**Hand-over note: automatic dip-soldering machine for wound bobbins**

I visited a small machine builder that supplies coil-winding shops. They want a machine that fluxes and solders bobbin terminals, and expect to build 30 a year, each to order for one shop. It is a middle-priced product: cost matters, but a stopped line matters more.

**Work.** Bobbins are 22 mm across and 24 long, with an 8.25 bore and two pins 6 mm long. Solder must cover at least 4 mm of each pin and leave the plastic base dry. Work weighs up to 0.1 kg apiece. Some types have terminals 90° round, either way. One operator loads at the front; finished parts must leave the guard on the right. Target: 600 an hour for one-sided types, with 3 s in the solder.

**Solder.** Tin-rich, up to 520 °C, to burn off wire enamel. Later jigs need a clean surface of at least 250 x 70 mm. Dross must come out without tools, and the shop's electrician must be able to change a heater with the pot in place. If air or power fails, the work may not stay in the solder.

**Site.** 230 V single phase, 1.5 kW without the fume fan; air at 0.5 MPa; a 90 mm fume pipe overhead. The bay is 1,200 wide and 1,350 deep, with 1,700 of headroom. The machine is rolled into place, so no more than 250 kg with solder. Flux vapour gets everywhere.

**Safety.** Reaching in or opening the guard must stop anything that can hurt. The operator reaches in every cycle.

**Their shop.** Sheet-metal and machining trade. They won't pay for moulds or dies, and two fitters build each machine.

---

## What the brief asks of the machine

600 an hour, loaded in pairs, is one pair every 12 s. Three of those seconds are spent in solder, and loading two bobbins by hand takes about 7 s. Loading and soldering must therefore overlap.

The load cases are small forces in a bad place: 0.1 kg of work on each spindle, tin at 520 °C that attacks steel, and hands near moving jigs every cycle.

## Choosing the layout

| Choice | Option | Result |
|---|---|---|
| Transport | One head visits every station | Load 7 s, flux 2, solder 5, unload 1, moves 4: 19 s against 12. Out |
| | Stations in line | Fits the width, but empty jigs need a return track past the pot. Out |
| | **Four-sided turret, 90° steps** | Load front, flux left, solder rear, unload right; jigs return by themselves |
| Dip | Whole turret sinks | Lifts about 18 kg, and moves the jigs being loaded. Out |
| | **Each head sinks** | Three fixed cylinders press the working heads; the front head stays still |
| Solder surface | Dip into the open bath | The level falls as solder is carried away. Out |
| | **Cup rises from the bath** | Its rim sets the level, and a blade cleans it each cycle |

The hood hangs inside the guard. On the roof it would reach 1,470 + 190 + 60 = 1,720 mm, over the headroom.

## Turning the turret

A 200 W servo drives through 10:1 planetary and 20:80 spur gears: 0.64 N m x 40 x 0.9 = 23 N m. The turret and heads come to about 0.2 kg m² (estimated). Reaching 180°/s in 0.1 s takes 6 N m.

A crossed roller bearing, 55 x 120 x 15, carries the turret. If a head jams, one dip cylinder's full 157 N acts 101 mm from the axis, a moment of 16 N m. Across its 85 mm roller circle that makes 2 x 16 / 0.085 = 0.4 kN, against a static rating of 29.5.

A hollow post stands still through the middle and holds the cylinders on a disc, so no air crosses a turning joint.

## Two spindles on each head

One stepper turns both jigs through three equal gears of 42 teeth, module 1, which puts the spindles 84 apart. With 36 teeth the rail carriages, 32 wide, would foul the 42 mm motor. Work hung 11 mm off centre needs 2 x 0.1 x 9.81 x 0.011 = 0.02 N m; the motor is rated at 0.3.

A stainless spring lifts each head. At 0.54 N/mm it gives 31 N with the head up and 58 N at full dip. Head and work weigh about 20 N, so 11 N is left for friction. Stainless wire twists more easily than plain spring steel, so the spring has 20 coils: with 23 it would lift only 27 N. Wire stress at full dip is about 900 MPa, half the wire's tensile strength, hence pre-setting and shot-peening. The cylinder, 20 mm bore at 0.5 MPa, pushes 157 N.

## Clean solder at a fixed height

The cup is 300 x 80 inside. It rises 14 mm, the blade draws the dross up a ramp into a drawer, and the cup then rises to 47.5. The heads come down 49.5. The rim stands 1 mm under the plastic base, so 5 mm of each pin is wetted.

With the heads up, the wiper's fork passes 42 mm under the pins.

The full cup with its beam and rods weighs about 5 kg, 49 N. The lift screw is rated at 150 N.

Four 300 W cartridges heat a cast-iron block under the bath. All that touches the melt is titanium, folded to an inside radius of 2.5 thicknesses.

## Getting the bobbins out

A plate pushes the bobbins 38.5 mm along mandrels that hold them over 32 mm. They drop onto chutes sloping 20° and 18°.

## Hands and moving jigs

The light curtain is only 87 mm from the sweep of the jigs, too near to guard the index alone. Two start buttons, 660 apart on the shelf, must be held while the turret turns. For 4.4 s from the start, a broken curtain also stops the working strokes. After that the operator loads while the dip ends.

Six door switches and the emergency stop cut the servo's torque and the 24 V drives, and vent the air.

## Materials and processes at 30 a year

No piece needs its own tool.

| Pieces | Material | Process | What it asks of the shape |
|---|---|---|---|
| Frame | S235 tube | Saw, weld, paint | Square cuts, rivet nuts |
| Table | 6061, 15 thick | Laser, drill, tap, rout | All stations locate on one plate |
| Guard | 6063 slotted profile | Saw, drill | Fittings slide to position |
| Doors, screens | Polycarbonate, 5 thick | Rout | Flat |
| Drive deck | 6061 | Mill | Bearing seat and gearbox bore in one set-up |
| Turret, heads | 6061 | Laser or saw, mill | Dowels set the gear centres |
| Column, gears | C45 | Turn; hob the gears | Round seats |
| Bath, cup, blade | Titanium grade 2 | Laser, fold, weld | Wide bends |
| Heater block | Cast iron | Saw, face, ream | Plain bar |
| Flux tank, chutes, hood | 304 | Laser, fold, weld | Open sections |

A steel table would weigh 126 kg instead of 43 and put the machine over 250 kg.

**Bought:** servo, steppers, bearings, rails, cylinders, slip ring, heaters, pot lining, chute linings, valves and safety units.

## Leads and tubes

Tubes and sensor leads for the three cylinders run down inside the post. A 24-way, 2 A slip ring feeds the jig motors, which take 1.2 A. Each motor's 4 mm lead stands in an upright loop of 21 mm radius that rolls as the head dips.

## Building and servicing it

1. Frame, chassis with electrics, table.
2. Drive box, built on the bench; then wheel, column, post and covers.
3. Lift, pot and wiper.
4. Turret, heads and disc.
5. Flux and unload units, guard, wiring, panels.

The drive cover is split at the column, and its front half comes off under the turret. The rear half can't come off until the pot's jacket is out of the way. Heaters pull out through a hatch behind the pot. The dross drawer slides out through the rear left door.

## Check against the brief

The open chute and the buyer's answer about the doors hold up the release of the model that follows.

- **600 an hour: to be tested.** Cup down 1.0 s, wiper out 0.6, cup to skim 0.3, wiper back 1.2, cup up 0.7: 3.8 s, inside the guarded 4.4, with the 3 s in solder after that. The wiper makes its empty stroke out at 200 mm/s; at 100 the guarded time would be 5 s, and with about 7 for loading nothing would be left of the 12. Now 0.6 is left for reaching the buttons, if two bobbins really load in 7: time that with an operator.
- **Terminals 90° round: met** for reach, ±90°. A second dip would come after the 4.4 guarded seconds, when no working stroke may begin, so it needs a second start and these types run slower.
- **Pins wetted: met,** 5 mm against 4.
- **Base dry: to be tested.** The rim is 1 mm below it, but the blade can leave solder 0.5 above the rim.
- **0.1 kg of work: met,** 31 N of lift against 20.
- **Clean surface: met,** 296 x 80 under the blade, against 250 x 70.
- **520 °C: to be tested.** Iron and 11 kg of tin take about 50 minutes to heat, before losses, which have to be worked out.
- **1.5 kW: to be tested.** Heaters take 1.2, leaving 0.3 on average for the rest. Servo and supplies are rated at 1.6 x 230 + 300 W = 0.67, so their real average must be calculated, and the heaters held back if it passes 0.3.
- **Air or power failure: met.** The work springs out: at full dip, 58 N of spring less 20 of weight leaves 38 to push the vented cylinder back. The raised cup turns its screw back with 49 x 0.005 / 6.28 = 0.04 N m. If only the motor's detent held it and slipped, solder at 520 °C would drop, perhaps with a door open, so the lift motor has a spring-applied brake of 1 N m.
- **Bay, 1,200 x 1,350 x 1,700: met with the doors shut.** 1,069 wide over levelling feet and air gauge; 1,223 deep over shelf and levelling feet; 1,530 high. Open doors reach 0.4 m past the guard, outside the bay. Dross and heaters are reached through them, so a question to the buyer: is that floor free at the left and rear?
- **250 kg: to be weighed.** The budget was 200 kg; the estimate is 223, plus 11 of solder. The castors carry 4 x 80 kg.
- **230 V and 0.5 MPa: met.** Servo, heaters and both power supplies take 230 V single phase, and the cylinder forces above are worked out at 0.5 MPa.
- **Flux vapour: to be tested.** Blackened steel would rust on the heads' rails and springs, so both are stainless. The jigs, strikers, pushers, column, lift rods, spring guides, head gears, spindle bearings and many screws are still plain steel, and must become stainless or be plated. Each spring works 300 x 3/4 = 225 times an hour between 480 and 900 MPa: its fatigue life needs a sum first, and is to be tested too.
- **No moulds or dies: met.**
- **Two fitters: not shown.** The table's 43 kg is 22 each to lift, but the hours per machine are still to be estimated.
- **Fume pipe: met,** 90 mm duct.
- **Dross and heaters: met if the floor at the left and rear is free,** drawer and hatch.
- **Parts out on the right: met while the chutes are clean.** Above a friction of 0.32 a bobbin may stop on the 18° slope. Flux vapour will foul both chutes, so their floors are lined with self-adhesive glass cloth coated with PTFE, 0.3 thick, as glue doesn't hold on plain PTFE sheet. It is to be tried with flux on it and pins hot from the solder, as PTFE stands only 260 °C.
- **Safety: missed at the chute; the rest to be tested,** with measured stopping times. The door's notch leaves 110 mm open above the chute, 230 from the jigs' sweep, where ISO 13857 asks for 850, and no safety device watches it. It needs a switched flap, or a baffle that passes bobbins but no hand.
- **Cost: not costed.** Parts and hours are to be priced before release. The chassis and a few other long or limp pieces are deburred by hand, which costs fitters' time.

One more weak spot: the strikers pass only 0.5 mm under the pushers, so each pusher is set with a lock nut.

design.py (build123d, millimetres) builds the pieces and their assembly, and ends with product, the parts list, where each made piece names the folder of its shop programs. Its other words: bodies: what moves as one, the first standing still; joins: how the copies of a body hold; joints: a tree, each at 0 in the pose drawn; stops: copies that meet at the end of a range; couples: gears, screws, belts and cables; followers: pushed along until they touch; springs: their two ends; cables: drawn only; order: each copy with the way it comes from, and how far; show: about six seconds of the product at work; yearly: how many are made in a year; spec: the ratings, loads, sizes and flows of such a product; drives: what moves each axis; tools: tool points with their payload. Part 1 of 5:

FILE: design.py
"""Rotary-table dip soldering machine for wound bobbins: load in front, flux left, solder behind, unload right."""
import math

from build123d import *


# Cabinet and table
HALF_W, HALF_D, TABLE_Z, TOP_Z = 460, 475, 700, 1470
TABLE_T, SHELF, SHELF_R = 15, 210, 15
UNDER = TABLE_Z - TABLE_T
TUBE, TUBE_WALL, TUBE_R = 50, 1.6, 4
RIVET_HOLE, RIVET_HEAD, CLINCH_HOLE = 6, 1, {3: 4.2, 4: 5.4}  # M4 rivet nuts in the tubes, clinch nuts in sheet
INNER_W, INNER_D = HALF_W - TUBE, HALF_D - TUBE
FOOT_PLATE, FOOT_T, FOOT_Z, FOOT_AT = 150, 15, 115, (440, 455)
LEG_Z = FOOT_Z + FOOT_T
LEVELLER, CASTOR, CASTOR_HOLES, WHEEL_D, TRAIL = (53, 53), (-30, -30), 60, 80, 30
LOW_Z, HIGH_Z = 160, UNDER - TUBE / 2  # middles of the side rails
PANEL_RAIL, PANEL_RAIL_Z = (20, 30), (150, 527)
LUG, LUG_T, LUG_Y = 50, 10, 250
SKIN = 1.2
EDGE_BREAK = 0.3  # on the cut edges of large plates that a hand meets
END_PANEL, END_PANEL_Z, END_SCREWS = (816, 498), 384, (-385, 0, 385)
END_PORTS, GROMMET_D = [(-330, 600), (330, 600)], 16.2  # cable entries
SIDE_PANEL, SIDE_PANEL_Z, SIDE_SCREWS = (904, 548), 409, (-390, 0, 390)
WINDOWS = [(-200, 291, 176, 196), (185, 314, 500, 242)]  # y, z, width, height
LOUVRE, LOUVRE_Y, LOUVRE_Z, LOUVRE_PITCH, LOUVRES = (80, 12, 5), (-195, 195), 515, 21, 7
CHASSIS, CHASSIS_T, CHASSIS_Z, CHASSIS_SCREW_Y = (890, 830, 20), 2, LOW_Z + TUBE / 2 + RIVET_HEAD, 350
FLOOR_Z = CHASSIS_Z + CHASSIS_T

# Guard, of 45 x 45 profile with 10 mm slots
BAR, SLOT, LIP, CORE = 45, 10, 3, 8
POST_X, POST_Y = HALF_W - BAR / 2, HALF_D - BAR / 2
SILL_Z, HEADER_Z = TABLE_Z + BAR / 2, TOP_Z - BAR / 2
GUARD_H, HOLD_DOWN = TOP_Z - TABLE_Z, 300
SIDE_SPAN, CROSS_SPAN, OPENING_H = 2 * (HALF_D - BAR), 2 * (HALF_W - BAR), GUARD_H - 2 * BAR
SIDE_DOOR, REAR_DOOR = (SIDE_SPAN - BAR) / 2, (CROSS_SPAN - BAR) / 2
PANE, DOOR_GAP, DOOR_Z = 5, 3, (TABLE_Z + TOP_Z) / 2
HINGE_Y, HINGE_H, LEAF, PIN_UP, LEAF_HOLE, NUT_PITCH = 205, 56, 5, 4.5, 16, 30
HANDLE_IN, HANDLE_UP, HANDLE_PITCH, CATCH_IN, STRIKE_T = 65, 19, 64, 60, 1.5
SWITCH, CHUTE_SWITCH_Z = (70, 25, 20), 905
CHUTE_NOTCH = (-297, -72, 875)  # y from, y to, top
SCREEN, SCREEN_Z, HATCH, HATCH_Z = (912, 486), 947, (276, 296), 945
UPPER_SCREEN, UPPER_SCREEN_Z, UPPER_SCREW_Z = (SCREEN[0], 274), 1329, 1213
SCREEN_SCREW_Z, CURTAIN_X, CURTAIN_Z = 945, 412, (742, 1148)
ROOF, ROOF_T = (900, 930), 2
DUCT_AT, DUCT_D, DUCT_WALL, DUCT_TOP, DUCT_FLANGE, DUCT_PCD = (0, 80), 90, 1.5, 1530, (130, 4), 112
HOOD_Z, HOOD_HALF, HOOD_FRONT, NECK, SKIRT, HOOD_H = 1150, 127, 135, 48, 45, 190
HOOD_CORNER = 30  # the two front corners are folded as a facet each, not rolled
CASE, CASE_T, CASE_AT, CASE_RETURN = (163, 169, 100), 1.5, (333.5, -470, 1340.5), 16
FASCIA, DISPLAY_AT, DISPLAY, THERMO_AT, STOP_AT = (151, 159), (0, 34), (122, 76), (-37, -45), (38, -45)
CASE_SIDE_Z, LEAD_PORT_D = 1295, 10
TRUNK, TRUNK_AT, TRUNK_PORT = (25, 70), (402.5, -435), (401, -412)
START_AT, START_BOX, START_SCREWS = [(-330, -610), (330, -610)], (68, 76), [(-26, -29), (26, 29)]
START_WELL, START_PANEL = 36, 5  # under each button the table is thinned to what a 22 mm operator clamps
PENDANT, PENDANT_AT, PENDANT_WALL, PENDANT_SCREW = (150, 108, 34), (-585, 659), 3, 45
OUTLET_Y, AIR_AT, AIR_SCREWS = 335, (236, 545), [(32, 42), (88, 42)]
FAN_PORT = (203, 615)

# Index drive
AXIS_Y = -185
BOX_HALF, BOX_Y, BOX_H, BOX_R, CHEEK, COVER_T = 122, (-222, 102), 123.5, 14, 10, 1.5
CHEEK_FEET, COVER_FRONT, COVER_TOP, SEAM_SCREW = (-195, 75), (18, 92), (-170, 70), 12
CHEEK_HOLES = [(-213, 9), (-12, 76), (93, 9)]
COVER_REAR, COVER_SEAM = 50, 0.4
DECK_Z, DECK_T, DECK_Y, DECK_SCREWS, SEAT_DEEP, DECK_BORE = 735, 15, (-220, 94), (-210, -67, 79), 3, 92
RING_BORE, RING_D, RING_H, RING_SPLIT, INNER_PCD, OUTER_PCD = 55, 120, 15, 85, 65, 105  # crossed roller bearing 55 x 120 x 15
RING_Z = DECK_Z + DECK_T - SEAT_DEEP
INDEX_M, WHEEL_TEETH, PINION_TEETH, INDEX_FACE, WHEEL_LAND, PINION_HUB = 2, 80, 20, 16, 2, 12
PINION_Y = -INDEX_M * (WHEEL_TEETH + PINION_TEETH) / 2
WHEEL_Z = RING_Z + RING_H + WHEEL_LAND
SERVO_SIZE, SERVO_PILOT, SERVO_PCD, SERVO_SHAFT, KEY, KEYWAY_R = 60, 40, 52, 14, 5, 9.3  # size 60 planetary gearbox, DIN 6885 key
COLUMN_D, COLUMN_BORE, COLUMN_FLOOR, COLUMN_PCD, COLUMN_Z = 124, 100, 10, 112, WHEEL_Z + INDEX_FACE
MAST_TUBE, MAST_D, MAST_SEAT, MAST_BORE, MAST_PCD, MAST_PORT_Z = 42, 40, 135, 22, 31, 860
SENSOR_D, SENSOR_L, SENSOR_HOLE, SENSOR_GAP = 8, 45, 8.4, 1  # M8 inductive sensors, 2 mm on steel
STATION_R, STATION_HOLE = 68, (12, 8)  # one of them finds a blind hole, wider than its field, in the index wheel at each station

# Turret and heads; a head's z is its radius from the index axis
BASE, BASE_T, BASE_Z, TONGUE = 166, 12, 878, 20
BODY_TUBE, BODY_WALL, BODY_H, LID_T = 152, 11, 124, 8
BODY, RAIL_W, RAIL_SEAT = 150, 15, 16  # across the milled rail seats; each rail lies against one flank of its seat
BODY_Z = BASE_Z + BASE_T
DISC_D, DISC_T, DISC_Z = 290, 12, 1026
SPINDLE_Z, DIP = 965, 50
HEAD_M, HEAD_TEETH, HEAD_FACE, HEAD_HUB = 1, 42, 4, 5
PITCH = HEAD_M * HEAD_TEETH
RAIL_L, RAIL_Z, RAIL_PITCH, GUIDE_H, CARRIAGE_HOLES = 110, 947, 40, 16, (25, 20)  # miniature 15 profile rail
PLATE_R, PLATE_T = BODY / 2 + GUIDE_H, 5
HOUSING, HOUSING_R, HOUSING_SCREWS, POCKET_D, POCKET = (136, 50, 32), PLATE_R + PLATE_T, (124, 38), 46, 11
GEAR_R, FRONT_R = HOUSING_R + 1, HOUSING_R + HOUSING[2]
DOWEL_D, HOUSING_DOWELS, DOWEL_DEEP = 5, [(-22.5, -20), (22.5, -20)], 8  # they set the gears' centre distance
DOWEL_SLOT = (DOWEL_D + 1, DOWEL_D + 0.02)  # the second dowel of a pair stands in a slot that points at the first, and only clocks the piece
FLAG_D, FLAG_L, FLAG_DEEP, FLAG_X, FLAG_R = 8, 40, 11, 28, 120  # a steel pin on each head, seen from the disc when the head is up
JOURNAL, JOURNAL_FLAT, BEARING_D, BEARING_W = 10, 4, 19, 5  # F6800ZZ
BEARING_SEAT = BEARING_D + 0.03  # for retaining compound: a press would pinch the thin rings
NOSE_D, NOSE_R, SOCKET_D, SOCKET_DEEP, JIG_SCREW_R = 22, 160, 8, 20, 150
COLLAR_D, COLLAR_R, BOBBIN_R, TIP_R, JIG_FLAT = 44, (170, 184), 192, 224, 3.2
MANDREL_D, TIP_D, TIP_TAPER = 8, 4, 6
FLAT_R = 205  # the flat is short, so a reversed bobbin stops 13 mm off its seat
PLUNGER_R, PLUNGER_DEEP = 211, 3.85  # a ball plunger opposite draws the bobbin's flat onto it
BOBBIN_D, BOBBIN_L, BOBBIN_PLAY, TERMINAL_BASE, TERMINAL_L = 22, 24, 0.25, 10, 6
NEMA17, NEMA17_PILOT, NEMA23, NEMA23_PILOT, MOTOR_SHAFT, MOTOR_FLAT = 31, 22, 47.1, 38.1, 5, 2
SPRING_R, SPRING_D, SPRING_WIRE, SPRING_ROOF, SPRING_FREE, SPRING_COILS = 117, 16, 1.4, 5, 152, 20  # pre-set and shot-peened; 31 N lift a head of 20 N
SPRING_L = SPINDLE_Z + HOUSING[1] / 2 - SPRING_ROOF - BODY_Z
STRIKER, STRIKER_FOOT, STRIKER_STEM, PUSH_GAP = (58, 33, 10), 10, 24, 0.5
PUSH_R = HOUSING_R + STRIKER[2] / 2
DIP_BODY, DIP_HOLES, DIP_NOSE = (36, 83), 22, 6  # compact cylinder 20 x 50
PUSHER_H = DISC_Z + DISC_T - DIP_NOSE - (SPINDLE_Z + HOUSING[1] / 2 + STRIKER[1] + PUSH_GAP)
WET_Z = SPINDLE_Z - (DIP - PUSH_GAP) - BOBBIN_D / 2 - 1  # flux and solder come up to 1 mm under the dipped bobbin, over the wire wraps
STATIONS = (-90, 180, 90)  # flux, solder and unload, from the front
SLIP_D, SLIP_H, SLIP_PCD, SLIP_SLEEVE = 84, 60, 74, 56
SLIP_MOUNT = 10  # the post carries the slip ring, and two rubber mounts only turn it
SLIP_Z = BODY_Z + SLIP_MOUNT
SLIP_LEAD, MOTOR_LEAD = (18, SLIP_Z + SLIP_H - SPINDLE_Z, 32), (-15, 21, 57)  # where a jig motor's lead leaves the slip ring and enters the motor

# Solder pot, lift and wiper
TITANIUM_T, BATH_HALF, BATH_Y, BATH_Z, RIM_Z = 2, 162, (-4, 92), 812, 878
TITANIUM_BEND = 2.5  # inside radius in thicknesses, as ASTM B265 gives it for grade 2
CUP, CUP_Y, CUP_RIM, CUP_LIFT, ARM_Z, ARM_W = (300, 80, 15), 45, 856, 50, 884, 50  # the melt stands 8 over the parked cup; solder and flux are not drawn
DIP_LIFT = WET_Z - CUP_RIM
RAMP_Y, RAMP_Z, RAMP_ANGLE, RAMP_W = CUP_Y + CUP[1] / 2 + TITANIUM_T + 1.5, 869, 10, 32  # starts just behind the cup and 1 under its rim at the skim height
RAMP_SLOPE = math.radians(RAMP_ANGLE)
CREST_Y, CREST_Z = RAMP_Y + RAMP_W * math.cos(RAMP_SLOPE), RAMP_Z + RAMP_W * math.sin(RAMP_SLOPE)
BLOCK, BLOCK_Y, HEATER_X, HEATER_D, PROBE_D, SPACERS = (320, 100, 22), sum(BATH_Y) / 2, (-120, -40, 40, 120), 10, 6, (170, 64)
BLOCK_Z = BATH_Z - TITANIUM_T - BLOCK[2]
HEATER_Z, PROBE_L, FLANGE_T, FLANGE_HOLE = BLOCK_Z + BLOCK[2] / 2, 38, 1.5, 12
BLOCK_HOLE, BLOCK_WELL = 8, (14, 7)
BATH_PIN, BATH_PIN_DEEP = (6, 20), 12  # the bath's ends straddle two pins in the block, and lift off them
MELT_PROBE_AT, MELT_PROBE_Z, MELT_PROBE_TAB = (157, 82), 820, 21  # hangs in the solder, beside the cup
JACKET, JACKET_Y, JACKET_FOOT, JACKET_SCREWS, JACKET_GAP = (384, 232), 89, 16, (300, 250), 5
POT_HATCH, POT_COVER, POT_COVER_SCREWS, HEATER_PORT = (280, 36), (288, 64), (200, 50), (160, 245)  # the heaters are changed through the hatch
TRAY, TRAY_X, TRAY_Y, TRAY_Z, TRAY_PLAY, TRAY_GRIP = (48, 25), (-JACKET[0] / 2, 172), 132, 840, 1, (40, 22)  # a drawer, out to the left: the socket lead hangs across the right door
ROD_X, ROD_D, BUSH_D, BUSH_L, BUSH_PCD, BREAK_T = 222, 16, 28, 70, 38, 3  # LMF16L ball bush
BEAM, BEAM_Z, BALL_NUT_D, BALL_NUT_PCD, SCREW_LEAD = (480, 44, 15), 569, 22, 29.5, 5
LIFT_PLATE, LIFT_PLATE_Z, PILLARS, BUFFER_X, HOME_AT = (150, 96, 10), 540, (120, 70), 44, (62, 0)
LIFT_MOTOR_L = 76 + 36  # motor and brake
BUFFER_D, BUFFER_T = 15, 3  # a thin cap on a steel stop, so that the beam can't be driven onto the home sensor
BUFFER_Z = BEAM_Z - BUFFER_T
HOME_Z = BEAM_Z - 4 - SENSOR_GAP - SENSOR_L  # under the head of a steel bolt in the beam
WIPE, WIPER_Z, WIPER_Y, FORK, FORK_T, STOP_PIN, STOP_AHEAD = 120, 896, 169, (80, 20, 26), 3, 5, 20
BLADE, BLADE_REACH, BLADE_DROP, BLADE_LAND, TONGUE_L, AXLE_D = (296, 4), 45, 25.5, 12, 29, 8
SKIM_LIFT = WIPER_Z - BLADE_DROP - 0.5 - CUP_RIM  # the cup waits here while the blade levels it
BRACKET_T, STAND_Y, STAND_FOOT, STAND_WEB = 4, (226, 362), 44, 60
GUIDED, GUIDED_END, GUIDED_GAP, GUIDED_PLATE, GUIDED_HOLES = (64, 33), 33, 5, (62, 25, 8), 24  # twin-guide cylinder, 16 bore

# Flux unit and unloading
BENCH_L, BENCH_X, BENCH_Y, BENCH_HOLES, BENCH_Z = 235, -253.5, (-385, -66), 190, TABLE_Z + BAR
FLUX_BASE, FLUX_BASE_AT, FLUX_BASE_SCREWS = (172, 364, 5), (-259, -225.5), [(x, y) for x in (-325, -215) for y in BENCH_Y]
TANK, TANK_X, TANK_Y, TANK_T, TANK_FOOT, TANK_SCREW_X = (85, 296), -221, -223, 1.5, 24, 56
PLUG_Z, PLUG_M = 784, 12
TANK_Z = BENCH_Z + FLUX_BASE[2]
FLUX_CUP, FLUX_CUP_X, FLUX_LIFT, FLUX_BAR, FLUX_RAM_X = (50, 170, 14), -213.5, 50, 300, -310
STALK_AT, STALK_D, STALK_Z, STALK_REACH = (-365, -95), 10, 1158, 150
UNLOAD_L, UNLOAD_AT, UNLOAD_HOLES = 188, (316, -270), 130
ADAPTER, ADAPTER_X, ADAPTER_NUT_X = (150, 64, 8), 305, 345
STRIP, STRIPPER_X, STRIPPER_T, STRIPPER_BACK, STRIPPER_TOP = 40, 185.5, 5, -62, 929
CHUTES = [((180, 866), 20, (240, 170, 36), 118), ((350, 799), 18, (178, 190, 42), 45)]  # start x z, slope, size, place of its rod; on clean steel a bobbin slides from rest above 16 degrees
LOWER_CHUTE_T = 1.5  # it stands out of the guard, and is stiff enough to be tumbled
LININGS, LINING_T = [(240, 164), (190, 170)], 0.3  # on the chutes' floors; the upper chute ends 1.3 over the lower one's floor
STAND_D, CHUTE_POST, CHUTE_POST_Y, CHUTE_ROD = 12, 155, -333, 235
CLAMP, CLAMP_PITCH = (44, 22, 22), 18
WATCH_AT, WATCH_Z, WATCH_REACH, WATCH_X, WATCH_ROD = (340, -315), 1138, 158, 272, 150
TABLE_PORTS, PORT_D = [(-375, -170), (340, -190), (-135, 330), HEATER_PORT], 24

# Electrics
DIN_AT, DIN_L, BOARD, BOARD_AT, BOARD_HOLES, BOARD_UP = (-60, -230), 640, (170, 110, 1.6), (-40, 130), (160, 100), 10
WAY_PITCH, WAY_Y, WAY_H = 3.5, 49, 10
BOARD_WAYS = {"drive supply": (-70, -WAY_Y), "control supply": (-61, -WAY_Y), "lift": (-51, -WAY_Y), "servo": (-37, -WAY_Y), "jigs": (0, -WAY_Y), "serial": (37, -WAY_Y), "valves": (60, -WAY_Y),
              "reeds": (-30, WAY_Y), "sensors": (30, WAY_Y), "servo status": (65, WAY_Y)}  # middles of the screw terminals
DRIVER_AT, UPRIGHT_X, UPRIGHT_Y, UPRIGHT_TOP, UPRIGHT_T = (-280, 130), 372, (-310, 410), 450, 1.5
ISOLATOR_AT, VALVES_AT = (-170, 315), (70, 350)
RECESS_X, RECESS_PORTS = 400, {"pendant": -280, "load": ISOLATOR_AT[0] - 22, "line": ISOLATOR_AT[0] + 22, "valves": 0, "tubes": 160, "pressure": 354}  # grommets in the roof of the switch bracket
TABLE_EARTH, FRAME_EARTH_Y, BLOCK_EARTH_X, BRACKET_EARTH = (200, -380), 100, 80, (-88, 420)

# Metric coarse threads: pitch, clearance hole, key. Screws on the drives, turret and heads go in with threadlocker.
THREAD = {3: (0.5, 3.4, 2.5), 4: (0.7, 4.5, 3), 5: (0.8, 5.5, 4), 6: (1, 6.6, 5), 8: (1.25, 9, 6), 16: (2, 17.5, 14)}
UP, DOWN, RIGHT, LEFT, BACK, FRONT = (0, 0, 1), (0, 0, -1), (1, 0, 0), (-1, 0, 0), (0, 1, 0), (0, -1, 0)
LOW, HIGH = (Align.CENTER, Align.CENTER, Align.MIN), (Align.CENTER, Align.CENTER, Align.MAX)
CUT, HERE, FLIP = Mode.SUBTRACT, Location(), Rot(180, 0, 0)


def facing(at, way, x=None):
    return Location(Plane(origin=at, z_dir=way, x_dir=x or (BACK if way[0] else RIGHT)))


def on(spots, z=0, frame=HERE):
    """Places on a face at height z, each looking up out of it."""
    return [frame * Pos(x, y, z) for x, y in spots]


def under(spots, z=0, frame=HERE):
    return [at * FLIP for at in on(spots, z, frame)]


def within(frames, places):
    return [frame * at for frame in frames for at in places]


def grid(w, h, about=(0, 0)):
    return [(about[0] + x, about[1] + y) for x in sorted({-w / 2, w / 2}) for y in sorted({-h / 2, h / 2})]


def ring(pcd, count, start=0, about=(0, 0)):
    turns = [math.radians(start + 360 * k / count) for k in range(count)]
    return [(about[0] + pcd / 2 * math.cos(a), about[1] + pcd / 2 * math.sin(a)) for a in turns]


def rounds(where, d, length):
    with Locations(*where):
        Cylinder(d / 2, length, align=LOW)


def holes(where, d, depth):
    with Locations(*where):
        Cylinder(d / 2, depth, align=HIGH, mode=CUT)


def clear(where, m, depth):
    holes(where, THREAD[m][1], depth)


def tapped(where, m, depth):
    """Blind threads, drilled three pitches deeper."""
    holes(where, m, depth)
    holes(where, round(m - THREAD[m][0] + 0.01, 1), depth + 3 * THREAD[m][0])


def sunk(where, m, depth):
    """Holes for ISO 10642 heads."""
    clear(where, m, depth)
    with Locations(*where):
        Cone(m / 2, 1.12 * m, 0.62 * m, align=HIGH, mode=CUT)


def block(x, y, z, mode=Mode.ADD):
    """A box between two values along each axis."""
    with Locations((sum(x) / 2, sum(y) / 2, sum(z) / 2)):
        Box(x[1] - x[0], y[1] - y[0], z[1] - z[0], mode=mode)


def span(size, middle=0):
    return middle - size / 2, middle + size / 2


def slab(w, h, z, r=0, at=(0, 0), mode=Mode.ADD):
    """A rectangle with corners of radius r, from one height to another."""
    extrude(Pos(*at, z[0]) * outline(corners(w, h), r), z[1] - z[0], mode=mode)


def outline(points, r=0):
    with BuildSketch() as s:
        Polygon(*points, align=None)
        if r:
            fillet(s.vertices(), r)
    return s.sketch if s.sketch.faces()[0].normal_at().Z > 0 else outline(points[::-1], r)


def corners(w, h):
    return [(-w / 2, -h / 2), (w / 2, -h / 2), (w / 2, h / 2), (-w / 2, h / 2)]


def turned(profile):
    """Revolves (diameter, z) points about z."""
    revolve(Plane.XZ * outline([(d / 2, z) for d, z in profile]), Axis.Z)


def strip(points, t, r=None):
    """The section of a folded sheet, t thick to the left of the points, r inside its bends."""
    r, near = r or t, [Vector(*p) for p in points]
    left = [Vector(a.Y - b.Y, b.X - a.X).normalized() for a, b in zip(near, near[1:])]
    far = [near[0] + left[0] * t, *(p + (a + b) * (t / (1 + a.dot(b))) for p, a, b in zip(near[1:], left, left[1:])), near[-1] + left[-1] * t]
    with BuildSketch() as s:
        Polygon(*near, *far[::-1], align=None)
        for p, q, a, b in zip(near[1:], far[1:], left, left[1:]):
            for corner, inside in ((p, a.cross(b).Z < 0), (q, a.cross(b).Z > 0)):
                fillet(s.vertices().sort_by_distance(corner)[0], r if inside else r + t)
    return s.sketch


def channel(w, h, t, r=None):
    return strip([(-w / 2, h), (-w / 2, 0), (w / 2, 0), (w / 2, h)], t, r)


def box_tube(w, h, wall, r):
    with BuildSketch() as s:
        RectangleRounded(w, h, r)
        RectangleRounded(w - 2 * wall, h - 2 * wall, r - wall, mode=CUT)
    return s.sketch


def slotted():
    """The guard profile, with a core for M8."""
    half = [(SLOT / 2, BAR / 2), (SLOT / 2, BAR / 2 - LIP), (12, BAR / 2 - LIP), (12, 13.8), (6.2, CORE)]
    with BuildSketch() as s:
        RectangleRounded(BAR, BAR, 2)
        Circle(3.4, mode=CUT)
        with PolarLocations(0, 4):
            Polygon(*half[::-1], *[(-x, y) for x, y in half], align=None, mode=CUT)
        with GridLocations(34.5, 34.5, 2, 2):
            RectangleRounded(6.5, 6.5, 1, mode=CUT)
    return s.sketch


def teeth(module, count):
    """A 20 degree involute wheel with a tooth on +x and a backlash of 0.06 modules."""
    pitch, pressure = module * count / 2, math.radians(20)
    base, root, tip = pitch * math.cos(pressure), pitch - 1.25 * module, pitch + module
    involute = lambda a: math.tan(a) - a
    half = lambda r: (math.pi / 2 - 0.06) / count + involute(pressure) - involute(math.acos(min(base / r, 1)))
    at = lambda r, a: (r * math.cos(a), r * math.sin(a))
    start, edges = max(base, root), []
    for k in range(count):
        a = 2 * math.pi * k / count
        for side in (-1, 1):
            edges.append(Edge.make_three_point_arc(*[at(r, a + side * half(r)) for r in (start, (start + tip) / 2, tip)]))
            if start > root:
                edges.append(Edge.make_line(at(root, a + side * half(root)), at(start, a + side * half(root))))
        edges.append(Edge.make_line(at(tip, a - half(tip)), at(tip, a + half(tip))))
        edges.append(Edge.make_line(at(root, a + half(root)), at(root, a + 2 * math.pi / count - half(root))))
    face = Face(Wire.combine(edges)[0])
    return face if face.normal_at().Z > 0 else -face


def hexagon(af):
    with BuildSketch() as s:
        RegularPolygon(af / 2, 6, major_radius=False)
    return s.sketch


def bent_rod(d, height, reach):
    """Stands on z = 0 and turns toward +x."""
    with BuildLine() as path:
        FilletPolyline((0, 0, 0), (0, 0, height), (reach, 0, height), radius=2 * d)
    with BuildSketch() as s:
        Circle(d / 2)
    return s.sketch, path.wire()


# Hole patterns that two pieces share
def mirrored(x, ys):
    return [(side * x, y) for side in (-1, 1) for y in ys]


def guided_feet(stroke):
    """The tapped holes in the flat side of a twin-guide cylinder."""
    return [facing((x, -GUIDED[1] / 2, z), FRONT) for x in span(GUIDED_HOLES) for z in (-30, 12 - GUIDED_END - stroke)]


def guided_nose():
    return on(grid(GUIDED_HOLES, 0), GUIDED_GAP + GUIDED_PLATE[2])


def seen_from(frame, places):
    return [frame.inverse() * at for at in places]


def behind(places, t):
    """The far face of a plate, t thick, that lies on these places."""
    return [at * Pos(0, 0, t) for at in places]


REACH = GUIDED_GAP + GUIDED_PLATE[2]
WIPER_RAM = facing((0, WIPER_Y + FORK[2] + REACH, WIPER_Z), FRONT)
FLUX_RAM = facing((FLUX_RAM_X, AXIS_Y, ARM_Z - REACH), UP, FRONT)
STRIP_RAM = facing((STRIPPER_X + STRIPPER_T + REACH + STRIP, UNLOAD_AT[1], BENCH_Z + ADAPTER[2] + GUIDED[1] / 2), LEFT, FRONT)
WIPER_FEET, FLUX_FEET, STRIP_FEET = within([WIPER_RAM], guided_feet(WIPE)), within([FLUX_RAM], guided_feet(FLUX_LIFT)), within([STRIP_RAM], guided_feet(STRIP))
STAND = Pos(0, sum(STAND_Y) / 2, TABLE_Z)
STAND_SCREWS = grid(0, 100, (-STAND_WEB - STAND_FOOT + 14, 0))
FLUX_PLATE, FLUX_ANGLE = Pos(*FLUX_BASE_AT, BENCH_Z), Pos(FLUX_RAM_X - GUIDED[1] / 2, AXIS_Y, TANK_Z)
ANGLE_SCREWS, TANK_SCREWS = grid(0, 44, (22, 0)), grid(TANK_SCREW_X, TANK[1] + 2 * TANK_FOOT - 16, (TANK_X, TANK_Y))
ADAPTER_AT = Pos(ADAPTER_X, UNLOAD_AT[1], BENCH_Z)
CHUTE_AT = [Pos(x, AXIS_Y, z) * Rot(0, slope, 0) for (x, z), slope, _, _ in CHUTES]
CHUTE_RODS = [(at * Pos(c[3], 0, -STAND_D / 2)).position for at, c in zip(CHUTE_AT, CHUTES)]
CHUTE_POSTS = [(p.X - CLAMP_PITCH, CHUTE_POST_Y) for p in CHUTE_RODS]
END_PANEL_SCREWS = [(x, z - END_PANEL_Z) for x in END_SCREWS for z in PANEL_RAIL_Z]
SIDE_PANEL_SCREWS = [(y, z - SIDE_PANEL_Z) for y in SIDE_SCREWS for z in (LOW_Z, HIGH_Z)]
LUG_SCREWS = grid(2 * INNER_W - LUG, 2 * LUG_Y)
SILL_SCREWS = grid(2 * POST_X, 2 * HOLD_DOWN) + grid(2 * HOLD_DOWN, 0, (0, POST_Y))
BENCH_SCREWS = [p for y in BENCH_Y for p in grid(BENCH_HOLES, 0, (BENCH_X, y))] + grid(UNLOAD_HOLES, 0, UNLOAD_AT)
CHEEK_SCREWS = mirrored(BOX_HALF - CHEEK / 2, [AXIS_Y + y for y in CHEEK_FEET])
MAST_SCREWS, COLUMN_SCREWS, COLUMN_DOWELS = ring(MAST_PCD, 4, 45), ring(COLUMN_PCD, 4, 45), ring(COLUMN_PCD, 2)
BUSHES = grid(2 * ROD_X, 0, (0, CUP_Y))
BUSH_SCREWS = [p for at in BUSHES for p in ring(BUSH_PCD, 4, 45, at)]
BOX_SCREWS = [(x + u, y + v) for x, y in START_AT for u, v in START_SCREWS]
ROD_FEET = [STALK_AT, WATCH_AT, *CHUTE_POSTS]
BODY_SCREWS = grid(BODY_TUBE - BODY_WALL, BODY - 50)
ROOF_SCREWS = grid(2 * POST_X, 2 * 200) + grid(2 * 200, 2 * POST_Y)
CHASSIS_SCREWS = grid(2 * INNER_W + TUBE, 2 * CHASSIS_SCREW_Y)
UPRIGHT_SCREWS = [(UPRIGHT_X - 25, y) for y in (UPRIGHT_Y[0] + 20, sum(UPRIGHT_Y) / 2, UPRIGHT_Y[1] - 20)]
DIN_SCREWS, DRIVER_SCREWS, EARTH_AT = grid(DIN_L - 20, 0, DIN_AT), grid(0, 160, DRIVER_AT), (260, -300)
BOARD_POSTS = grid(*BOARD_HOLES) + [(0, 8 - WAY_Y), (0, WAY_Y)]
CHASSIS_NUTS = UPRIGHT_SCREWS + DIN_SCREWS + DRIVER_SCREWS + [(BOARD_AT[0] + x, BOARD_AT[1] + y) for x, y in BOARD_POSTS]
CURTAIN_PORTS, STATION_AT = grid(2 * CURTAIN_X, 0, (0, -HALF_D - 25)), (0, AXIS_Y + STATION_R)
ISOLATOR_SCREWS, VALVE_SCREWS = grid(0, 100, ISOLATOR_AT), grid(0, 150, VALVES_AT)
BRACKET_NUTS = ISOLATOR_SCREWS + VALVE_SCREWS
LID_SCREWS = grid(CASE[0] - CASE_RETURN, CASE[1] - 30)
CASE_PORT = facing((TRUNK_PORT[0] - CASE_AT[0], -CASE[1] / 2, CASE_AT[1] - TRUNK_PORT[1]), FRONT)
RAIL_SCREWS = [(x, RAIL_Z - SPINDLE_Z + k * RAIL_PITCH) for x in span(2 * PITCH) for k in (-1, 0, 1)]
CARRIAGE_SCREWS = [p for x in span(2 * PITCH) for p in grid(*CARRIAGE_HOLES, (x, 0))]
SPINDLES = grid(2 * PITCH, 0)
DIP_AT = [Rot(0, 0, a) * Pos(0, -PUSH_R, 0) for a in STATIONS]
DIP_SCREWS = [(-DIP_HOLES / 2, -DIP_HOLES / 2), (DIP_HOLES / 2, DIP_HOLES / 2)]
HEAD_SENSOR_AT = (FLAG_X, PUSH_R - FLAG_R)
UPPER_SCREWS = mirrored(POST_X, (UPPER_SCREW_Z, HEADER_Z)) + [(0, HEADER_Z)]
PENDANT_PORT = facing((-40, -PENDANT[1] / 2, PENDANT[2] / 2), FRONT)
PENDANT_SCREWS = grid(2 * PENDANT_SCREW, 0, (0, UNDER + TABLE_T / 2 - PENDANT_AT[1]))
HINGE_SCREWS, LEAF_SCREWS = grid(0, NUT_PITCH, (-(BAR + DOOR_GAP) / 2, 0)), grid(0, NUT_PITCH, (LEAF_HOLE, 0))
SIDE_RAIL_NUTS, CHASSIS_RAIL_NUTS = [facing((TUBE / 2, y, 0), RIGHT) for y in SIDE_SCREWS], on(grid(0, 2 * CHASSIS_SCREW_Y), TUBE / 2)
PANEL_RAIL_NUTS, EARTH_RAIL_NUT = [facing((x, -PANEL_RAIL[0] / 2, 0), FRONT) for x in END_SCREWS], facing((-TUBE / 2, FRAME_EARTH_Y, 0), LEFT)


# Frame, panels and table
def make_leg():
    with BuildPart() as p:
        extrude(box_tube(TUBE, TUBE, TUBE_WALL, TUBE_R), UNDER - LEG_Z)
    return p.part


def make_cross_rail():
    with BuildPart() as p:
        extrude(Plane.YZ * box_tube(TUBE, TUBE, TUBE_WALL, TUBE_R), INNER_W, both=True)
    return p.part


def make_side_rail():
    with BuildPart() as p:
        extrude(Plane.XZ * box_tube(TUBE, TUBE, TUBE_WALL, TUBE_R), INNER_D, both=True)
        holes(SIDE_RAIL_NUTS + CHASSIS_RAIL_NUTS + [EARTH_RAIL_NUT], RIVET_HOLE, TUBE_WALL)
    return p.part


def make_panel_rail():
    with BuildPart() as p:
        extrude(Plane.YZ * box_tube(*PANEL_RAIL, TUBE_WALL, TUBE_R), INNER_W, both=True)
        holes(PANEL_RAIL_NUTS, RIVET_HOLE, TUBE_WALL)
    return p.part


def make_foot_plate():
    with BuildPart() as p:
        slab(FOOT_PLATE, FOOT_PLATE, (0, FOOT_T), 10)
        holes(on([LEVELLER], FOOT_T), 16, FOOT_T)
        holes(on(grid(CASTOR_HOLES, CASTOR_HOLES, CASTOR), FOOT_T), 6, FOOT_T)
    return p.part


def make_table_lug():
    with BuildPart() as p:
        slab(LUG, LUG, (0, LUG_T))
        holes(on([(0, 0)], LUG_T), 8, LUG_T)
    return p.part


def make_end_panel():
    with BuildPart() as p:
        slab(*END_PANEL, (0, SKIN), 2)
        clear(on(END_PANEL_SCREWS, SKIN), 4, SKIN)
        holes(on([(x, z - END_PANEL_Z) for x, z in END_PORTS], SKIN), GROMMET_D, SKIN)
    return p.part


def louvre():
    length, width, rise = LOUVRE
    with BuildPart() as p:
        extrude(Plane.YZ * outline([(-width / 2, 0), (width / 2, 0), (-width / 2, rise)]), length / 2, both=True)
        extrude(Plane.XZ * outline([(-length / 2, 0), (length / 2, 0), (length / 2 - rise, rise), (rise - length / 2, rise)]), width, both=True, mode=Mode.INTERSECT)
    return p.part


def side_panel(windows, screws, ports):
    hood = louvre()
    with BuildPart() as p:
        slab(*SIDE_PANEL, (0, SKIN))
        for z, mode in ((SKIN, Mode.ADD), (0, CUT)):
            with Locations(*[(y, LOUVRE_Z - SIDE_PANEL_Z, z) for y in LOUVRE_Y]), GridLocations(0, LOUVRE_PITCH, 1, LOUVRES):
                add(hood, mode=mode)
        for y, z, w, h in windows:
            slab(w, h, (0, SKIN), at=(y, z - SIDE_PANEL_Z), mode=CUT)
        clear(on(SIDE_PANEL_SCREWS + [(y, z - SIDE_PANEL_Z) for y, z in screws], SKIN), 4, SKIN)
        for y, z in ports:
            holes(on([(y, z - SIDE_PANEL_Z)], SKIN), GROMMET_D, SKIN)
    return p.part


def make_right_panel():
    return side_panel(WINDOWS, [(AIR_AT[0] + y, AIR_AT[1] + z) for y, z in AIR_SCREWS], [FAN_PORT])


def make_left_panel():
    return side_panel([], [], [])


def make_chassis():
    with BuildPart() as p:
        extrude(Plane.YZ * channel(*CHASSIS[1:], CHASSIS_T), CHASSIS[0] / 2, both=True)
        clear(on(CHASSIS_SCREWS + [EARTH_AT], CHASSIS_T), 4, CHASSIS_T)
        holes(on(CHASSIS_NUTS, CHASSIS_T), CLINCH_HOLE[3], CHASSIS_T)
    return p.part


def make_switch_bracket():
    """A recess behind both windows of the right panel, which shuts them off from the electrics and the lift."""
    t, middle, half = UPRIGHT_T, sum(UPRIGHT_Y) / 2, (UPRIGHT_Y[1] - UPRIGHT_Y[0]) / 2
    h, deep = UPRIGHT_TOP - FLOOR_Z, HALF_W - 1 - UPRIGHT_X
    with BuildPart() as p:
        extrude(Plane.XZ * strip([(-40, 0), (0, 0), (0, h), (deep, h)], t), half - 2 * t, both=True)
        extrude(Pos(0, 0, 3 * t) * strip([(deep, -half), (0, -half), (0, half), (deep, half)], t), h - 5 * t, dir=UP)
        clear(on([(x - UPRIGHT_X, y - middle) for x, y in UPRIGHT_SCREWS], t), 3, t)
        holes([facing((0, y - middle, z - FLOOR_Z), RIGHT) for y, z in BRACKET_NUTS + [BRACKET_EARTH]], CLINCH_HOLE[4], t)
        holes(on([(RECESS_X - UPRIGHT_X, y - middle) for y in RECESS_PORTS.values()], h + t), PORT_D, t)
    return p.part


def make_table_blank():
    with BuildPart() as p:
        block(span(2 * HALF_W), (-HALF_D - SHELF, HALF_D), (-TABLE_T, 0))
        fillet(p.edges().filter_by(Axis.Z).group_by(Axis.Y)[0], SHELF_R)
        sunk(on(LUG_SCREWS), 8, TABLE_T)
        sunk(on(BOX_SCREWS), 4, TABLE_T)
        clear(on(CHEEK_SCREWS + ROD_FEET), 6, TABLE_T)
        clear(on(MAST_SCREWS, 0, Pos(0, AXIS_Y)), 5, TABLE_T)
        for d, spots in (
            (8, SILL_SCREWS + BENCH_SCREWS),
            (6, grid(*PILLARS, (0, CUP_Y)) + grid(*SPACERS, (0, BLOCK_Y)) + [(x, y + STAND.position.Y) for x, y in STAND_SCREWS]),
            (5, grid(*JACKET_SCREWS, (0, JACKET_Y))),
            (4, BUSH_SCREWS),
            (MAST_BORE, [(0, AXIS_Y)]),
            (BUSH_D + 0.4, BUSHES),
            (22.5, START_AT),
            (PORT_D, TABLE_PORTS),
            (GROMMET_D, [TRUNK_PORT]),
            (LEAD_PORT_D, CURTAIN_PORTS + [STATION_AT]),
        ):
            holes(on(spots), d, TABLE_T)
        slab(SERVO_SIZE + 4, SERVO_SIZE + 4, (-TABLE_T, 0), 6, (0, AXIS_Y + PINION_Y), CUT)
        tapped([facing((HALF_W, PENDANT_AT[0] + y, -TABLE_T / 2), RIGHT) for y, _ in PENDANT_SCREWS], 4, 10)
        tapped(under([TABLE_EARTH], -TABLE_T), 4, 9)
    return p.part


def make_table():
    with BuildPart() as p:
        add(make_table_blank())
        holes(under(START_AT, -TABLE_T), START_WELL, TABLE_T - START_PANEL)
        chamfer([edge for face in p.faces().sort_by(SortBy.AREA)[-2:] for edge in face.outer_wire().edges()], EDGE_BREAK)
    return p.part


# Guard
def bolt_ways(where):
    """For M8 cap screws whose heads sit on the floor of a slot."""
    holes(where, 13.5, LIP)
    clear(where, 8, BAR)


def make_guard_post():
    with BuildPart() as p:
        extrude(slotted(), GUARD_H / 2, both=True)
        for z in span(GUARD_H - BAR):
            holes([facing((BAR / 2, 0, z), RIGHT), facing((0, BAR / 2, z), BACK)], 7, BAR)  # for the key
    return p.part


def guard_rail(length, cross_holes=True):
    with BuildPart() as p:
        extrude(slotted(), length / 2, both=True)
        holes(on([(0, 0)], length / 2) + under([(0, 0)], -length / 2), 8, 20)
        if cross_holes:
            bolt_ways([facing((0, -BAR / 2, 0), FRONT)] + [facing((0, BAR / 2, z), BACK) for z in span(2 * HOLD_DOWN)])
    return p.part


def make_guard_side_rail():
    return guard_rail(SIDE_SPAN)


def make_guard_cross_rail():
    return guard_rail(CROSS_SPAN)


def make_guard_upright():
    return guard_rail(OPENING_H, cross_holes=False)


def bench_rail(length, pitch):
    with BuildPart() as p:
        extrude(slotted(), length / 2, both=True)
        bolt_ways([facing((0, BAR / 2, z), BACK) for z in span(pitch)])
    return p.part


def make_flux_rail():
    return bench_rail(BENCH_L, BENCH_HOLES)


def make_unload_rail():
    return bench_rail(UNLOAD_L, UNLOAD_HOLES)


def door(opening, notch=None):
    """x runs from the hinge pin."""
    with BuildPart() as p:
        slab(opening - 2 * DOOR_GAP, OPENING_H - 2 * DOOR_GAP, span(PANE), 2, ((opening - DOOR_GAP) / 2, 0))
        clear(within(on(grid(0, 2 * HINGE_Y), PANE / 2), on(LEAF_SCREWS)), 5, PANE)
        clear(on(grid(0, HANDLE_PITCH, (opening - HANDLE_IN, HANDLE_UP)), PANE / 2), 4, PANE)
        if notch:
            slab(notch[1] - notch[0], 400, span(PANE), 12, ((notch[0] + notch[1] + SIDE_SPAN - DOOR_GAP) / 2, notch[2] - DOOR_Z - 200), CUT)
    return p.part


def make_side_door():
    return door(SIDE_DOOR)


def make_chute_door():
    return door(SIDE_DOOR, CHUTE_NOTCH)


def make_rear_door():
    return door(REAR_DOOR)


def make_front_screen():
    with BuildPart() as p:
        slab(*SCREEN, (0, PANE), 2)
        slab(*HATCH, (0, PANE), 15, (0, HATCH_Z - SCREEN_Z), CUT)  # for loading
        clear(on(mirrored(POST_X, [z - SCREEN_Z for z in (SCREEN_SCREW_Z, *CURTAIN_Z)]), PANE), 5, PANE)
    return p.part


def make_upper_screen():
    with BuildPart() as p:
        slab(*UPPER_SCREEN, (0, PANE), 2)
        slab(*CASE[:2], (0, PANE), 5, (CASE_AT[0], CASE_AT[2] - UPPER_SCREEN_Z), CUT)  # round the controls
        clear(on([(x, z - UPPER_SCREEN_Z) for x, z in UPPER_SCREWS], PANE), 5, PANE)
    return p.part


def make_roof():
    with BuildPart() as p:
        slab(*ROOF, (0, ROOF_T), 5)
        holes(on([DUCT_AT], ROOF_T), DUCT_D + 2, ROOF_T)
        clear(on(ring(DUCT_PCD, 4, 45, DUCT_AT), ROOF_T), 4, ROOF_T)
        clear(on(ROOF_SCREWS, ROOF_T), 5, ROOF_T)
    return p.part


def hood_sheet(out, x0, x1, neck=NECK):
    """A skirt at y = -out and a slope up to the neck, about the duct's axis."""
    seam, slope = 0.2, Vector(0, out - neck, HOOD_H - SKIRT)
    x0, x1 = x0 + seam * (x0 < -neck), x1 - seam * (x1 > neck)
    face = Plane((0, -out, SKIRT), RIGHT, Vector(RIGHT).cross(slope))
    with BuildPart() as p:
        extrude(Plane.YZ.offset(x0) * strip([(-out, 0), (-out, SKIRT), (-neck, HOOD_H)], SKIN), x1 - x0)
        for foot, top, side in ((x0, seam - neck, -1), (x1, neck - seam, 1)):
            if abs(foot - top) > 1:
                extrude(face * outline([(foot, 1), (foot + side, 1), (foot + side, slope.length), (top, slope.length)]), 3, both=True, mode=CUT)
    return p.part


# Both edges of a corner facet are equally long, so that one piece does for left and right
FACET_EDGE = math.hypot(HOOD_HALF - NECK - HOOD_CORNER, HOOD_FRONT - NECK)
HOOD_SIDE = NECK + math.sqrt(FACET_EDGE ** 2 - (HOOD_HALF - NECK) ** 2)
FACET_HALF, FACET_TURN = math.hypot(HOOD_CORNER, HOOD_FRONT - HOOD_SIDE) / 2, math.degrees(math.atan2(HOOD_FRONT - HOOD_SIDE, HOOD_CORNER))
FACET_OUT = math.sqrt(FACET_EDGE ** 2 - FACET_HALF ** 2)


def make_hood_corner():
    return hood_sheet(FACET_OUT, -FACET_HALF, FACET_HALF, 0)


def make_hood_front():
    return hood_sheet(HOOD_FRONT, HOOD_CORNER - HOOD_HALF, HOOD_HALF - HOOD_CORNER)


def make_hood_right():
    return hood_sheet(HOOD_HALF, -HOOD_SIDE, NECK)


def make_hood_left():
    return hood_sheet(HOOD_HALF, -NECK, HOOD_SIDE)


def make_hood_back():
    half = [(HOOD_HALF, 0), (HOOD_HALF, SKIRT), (NECK, HOOD_H)]
    with BuildPart() as p:
        extrude(outline(half + [(-x, y) for x, y in half[::-1]]), SKIN)
    return p.part


def make_hood_cap():
    with BuildPart() as p:
        slab(2 * NECK, 2 * NECK, (0, SKIN))
        holes(on([(0, 0)], SKIN), DUCT_D - 2 * DUCT_WALL, SKIN)
    return p.part


def make_duct():
    length = DUCT_TOP - HOOD_Z - HOOD_H - SKIN
    with BuildPart() as p:
        rounds([HERE], DUCT_D, length)
        holes(on([(0, 0)], length), DUCT_D - 2 * DUCT_WALL, length)
    return p.part


def make_duct_flange():
    d, t = DUCT_FLANGE
    with BuildPart() as p:
        rounds([HERE], d, t)
        holes(on([(0, 0)], t), DUCT_D + 0.3, t)
        holes(on(ring(DUCT_PCD, 4, 45), t), 4, t)
    return p.part


def instrument_holes(z):
    slab(DISPLAY[0] - 10, DISPLAY[1] - 10, z, at=DISPLAY_AT, mode=CUT)
    slab(45, 45, z, at=THERMO_AT, mode=CUT)  # DIN 43700 cut-out
    holes(on([STOP_AT], z[1]), 22.3, z[1] - z[0])


def make_fascia():
    """The instruments clamp it to the case."""
    with BuildPart() as p:
        slab(*FASCIA, (0, CASE_T), 8)
        instrument_holes((0, CASE_T))
    return p.part


def make_control_case():
    """Its face lies on z = 0 and looks along +z."""
    w, h, d = CASE
    slot, side = POST_Y + CASE_AT[1], span(NUT_PITCH, CASE_SIDE_Z - CASE_AT[2])
    with BuildPart() as p:
        extrude(Plane.XZ * strip([(w / 2 - CASE_RETURN, -d), (w / 2, -d), (w / 2, 0), (-w / 2, 0), (-w / 2, -d), (CASE_RETURN - w / 2, -d)], CASE_T), h / 2 - 2 * CASE_T, both=True)
        extrude(Plane.YZ * strip([(h / 2, -d), (h / 2, 0), (-h / 2, 0), (-h / 2, -d)], CASE_T), w / 2 - 2 * CASE_T, both=True)
        instrument_holes((-CASE_T, 0))
        clear([facing((x, h / 2, slot), BACK) for x in span(NUT_PITCH)] + [facing((w / 2, y, slot), RIGHT) for y in side], 5, CASE_T)
        holes([facing((x, -h / 2, slot), FRONT) for x in span(NUT_PITCH)] + [facing((-w / 2, y, slot), LEFT) for y in side], 10, CASE_T)  # for the key
        holes([CASE_PORT], GROMMET_D, CASE_T)
        holes(under(LID_SCREWS, -d), CLINCH_HOLE[3], CASE_T)
    return p.part


def make_control_lid():
    with BuildPart() as p:
        slab(*CASE[:2], (0, SKIN), 3)
        clear(on(LID_SCREWS, SKIN), 3, SKIN)
    return p.part


def make_pendant_case():
    """Its back lies on z = 0; the keypad closes its front."""
    w, h, d = PENDANT
    half = [(h / 2 - 7, 0), (h / 2, 7), (h / 2, d - 7), (h / 2 - 7, d)]
    with BuildPart() as p:
        extrude(Plane.YZ * outline(half + [(-y, z) for y, z in half[::-1]], 2), w / 2, both=True)
        slab(w - 20, h - 26, (PENDANT_WALL, d), 3, mode=CUT)
        block(span(w - 2 * PENDANT_WALL), span(h - 14), (PENDANT_WALL + 2, d - 5), CUT)
        slab(w - 11.6, h - 17.6, (d - 1.5, d), 3, mode=CUT)
        clear(on(PENDANT_SCREWS, PENDANT_WALL), 4, PENDANT_WALL)
        holes([facing((x, h / 2, d / 2), BACK) for x in (-30, 0, 30)], 12.2, 8)
        holes([PENDANT_PORT], LEAD_PORT_D, 8)
    return p.part


# Index drive
FRONT_COVER_SCREWS = [facing((0, BOX_Y[0], z), FRONT) for z in COVER_FRONT] + on([(0, COVER_TOP[0]), (0, -SEAM_SCREW)], BOX_H)
REAR_COVER_SCREWS = [facing((0, BOX_Y[1], COVER_REAR), BACK)] + on([(0, COVER_TOP[1]), (0, SEAM_SCREW)], BOX_H)


def cover_holes(screws):
    return within(on(grid(2 * BOX_HALF - CHEEK, 0)), behind(screws, COVER_T))


def cheek(side):
    with BuildPart() as p:
        block(span(CHEEK), BOX_Y, (0, BOX_H))
        fillet(p.edges().filter_by(Axis.X).group_by(Axis.Z)[-1], BOX_R)
        sunk([facing((side * CHEEK / 2, y, DECK_Z + DECK_T / 2 - TABLE_Z), (side, 0, 0)) for y in DECK_SCREWS], 6, CHEEK)
        tapped(under([(0, y) for y in CHEEK_FEET]), 6, 14)
        tapped(FRONT_COVER_SCREWS + REAR_COVER_SCREWS, 4, 9)
        holes([facing((CHEEK / 2, y, z), RIGHT) for y, z in CHEEK_HOLES], 5, CHEEK)
    return p.part


def make_right_cheek():
    return cheek(1)


def make_left_cheek():
    return cheek(-1)


def cover_half(path, screws):
    with BuildPart() as p:
        extrude(Plane.YZ * strip(path, COVER_T, BOX_R), BOX_HALF, both=True)
        holes(on([(0, 0)], BOX_H + COVER_T), COLUMN_D + 4, COVER_T)
        clear(cover_holes(screws), 4, COVER_T)
    return p.part


def make_front_cover():
    return cover_half([(BOX_Y[0], 1), (BOX_Y[0], BOX_H), (-COVER_SEAM / 2, BOX_H)], FRONT_COVER_SCREWS)


def make_rear_cover():
    return cover_half([(COVER_SEAM / 2, BOX_H), (BOX_Y[1], BOX_H), (BOX_Y[1], 1)], REAR_COVER_SCREWS)

def make_deck():
    half = BOX_HALF - CHEEK
    with BuildPart() as p:
        block(span(2 * half), DECK_Y, (0, DECK_T))
        holes(on([(0, 0)], DECK_T), RING_D, SEAT_DEEP)
        holes(on([(0, 0)], DECK_T), DECK_BORE, DECK_T)
        holes(on(ring(OUTER_PCD, 8), DECK_T), 5, DECK_T)
        holes(on([(0, PINION_Y)], DECK_T), SERVO_PILOT, DECK_T)
        holes(on([(0, STATION_R)], DECK_T), SENSOR_HOLE, DECK_T)
        clear(on(ring(SERVO_PCD, 4, 45, (0, PINION_Y)), DECK_T), 5, DECK_T)
        tapped([facing((side * half, y, DECK_T / 2), (side, 0, 0)) for side in (-1, 1) for y in DECK_SCREWS], 6, 13)
    return p.part


WHEEL_PROFILE = [(48, -WHEEL_LAND - 5), (RING_BORE - 1, -WHEEL_LAND - 5), (RING_BORE - 0.03, -WHEEL_LAND - 4.5), (RING_BORE - 0.03, -WHEEL_LAND), (76, -WHEEL_LAND), (76, 0), (INDEX_M * (WHEEL_TEETH + 2), 0),
                 (INDEX_M * (WHEEL_TEETH + 2), INDEX_FACE), (RING_BORE - 0.06, INDEX_FACE), (RING_BORE - 0.06, INDEX_FACE + 4.5), (RING_BORE - 1, INDEX_FACE + 5), (48, INDEX_FACE + 5)]


def make_index_wheel():
    with BuildPart() as p:
        turned([(min(d, 100), z) for d, z in WHEEL_PROFILE])
        extrude(teeth(INDEX_M, WHEEL_TEETH), INDEX_FACE)
        holes(on([(0, 0)], INDEX_FACE), WHEEL_PROFILE[0][0], INDEX_FACE)
        clear(on(ring(INNER_PCD, 8), INDEX_FACE), 5, INDEX_FACE + WHEEL_LAND)
        holes(under(ring(2 * STATION_R, 4)), *STATION_HOLE)
    return p.part


def gear(module, count, face, hub_d, hub, bore, screw):
    """Teeth from z = 0, then the hub, with a set screw on +x."""
    with BuildPart() as p:
        extrude(teeth(module, count), face)
        rounds(on([(0, 0)], face), hub_d, hub)
        holes(on([(0, 0)], face + hub), bore, face + hub)
        holes([facing((hub_d / 2, 0, face + hub / 2), RIGHT)], screw, hub_d / 2)
    return p.part


PINION_HUB_D, SPINDLE_HUB_D, MOTOR_HUB_D = 30, 16, 13


def make_index_pinion():
    with BuildPart() as p:
        add(gear(INDEX_M, PINION_TEETH, INDEX_FACE, PINION_HUB_D, PINION_HUB, SERVO_SHAFT, 4))
        block((0, KEYWAY_R), span(KEY), (0, INDEX_FACE + PINION_HUB), CUT)
    return p.part


COLUMN_H = BASE_Z - COLUMN_Z
COLUMN_PROFILE = [(RING_BORE + 1, 0), (COLUMN_D - 1, 0), (COLUMN_D, 0.5), (COLUMN_D, COLUMN_H - 0.5), (COLUMN_D - 1, COLUMN_H), (COLUMN_BORE, COLUMN_H), (COLUMN_BORE, COLUMN_FLOOR), (RING_BORE, COLUMN_FLOOR), (RING_BORE, 0.5)]


def make_column():
    with BuildPart() as p:
        turned(COLUMN_PROFILE)
        clear(on(ring(INNER_PCD, 8), COLUMN_FLOOR), 5, COLUMN_FLOOR)
        tapped(on(COLUMN_SCREWS, COLUMN_H), 6, 12)
        holes(on(COLUMN_DOWELS, COLUMN_H), DOWEL_D, 10)
    return p.part


MAST_H = DISC_Z - TABLE_Z
MAST_PROFILE = [(MAST_BORE, 0), (MAST_TUBE, 0), (MAST_TUBE, MAST_H - MAST_SEAT), (MAST_D - 0.05, MAST_H - MAST_SEAT), (MAST_D - 0.05, MAST_H - 0.5), (MAST_D - 1, MAST_H), (MAST_BORE, MAST_H)]


def make_centre_post():
    with BuildPart() as p:
        turned(MAST_PROFILE)
        tapped(on(MAST_SCREWS, MAST_H) + under(MAST_SCREWS), 5, 12)
        holes([facing((MAST_TUBE / 2, 0, MAST_PORT_Z - TABLE_Z), RIGHT)], 12, MAST_TUBE / 2)
    return p.part


# Turret and heads
def with_dowel_slot(blank, at, t):
    with BuildPart() as p:
        add(blank)
        with BuildSketch(), Locations(at):
            SlotOverall(*DOWEL_SLOT)
        extrude(amount=t, mode=CUT)
    return p.part
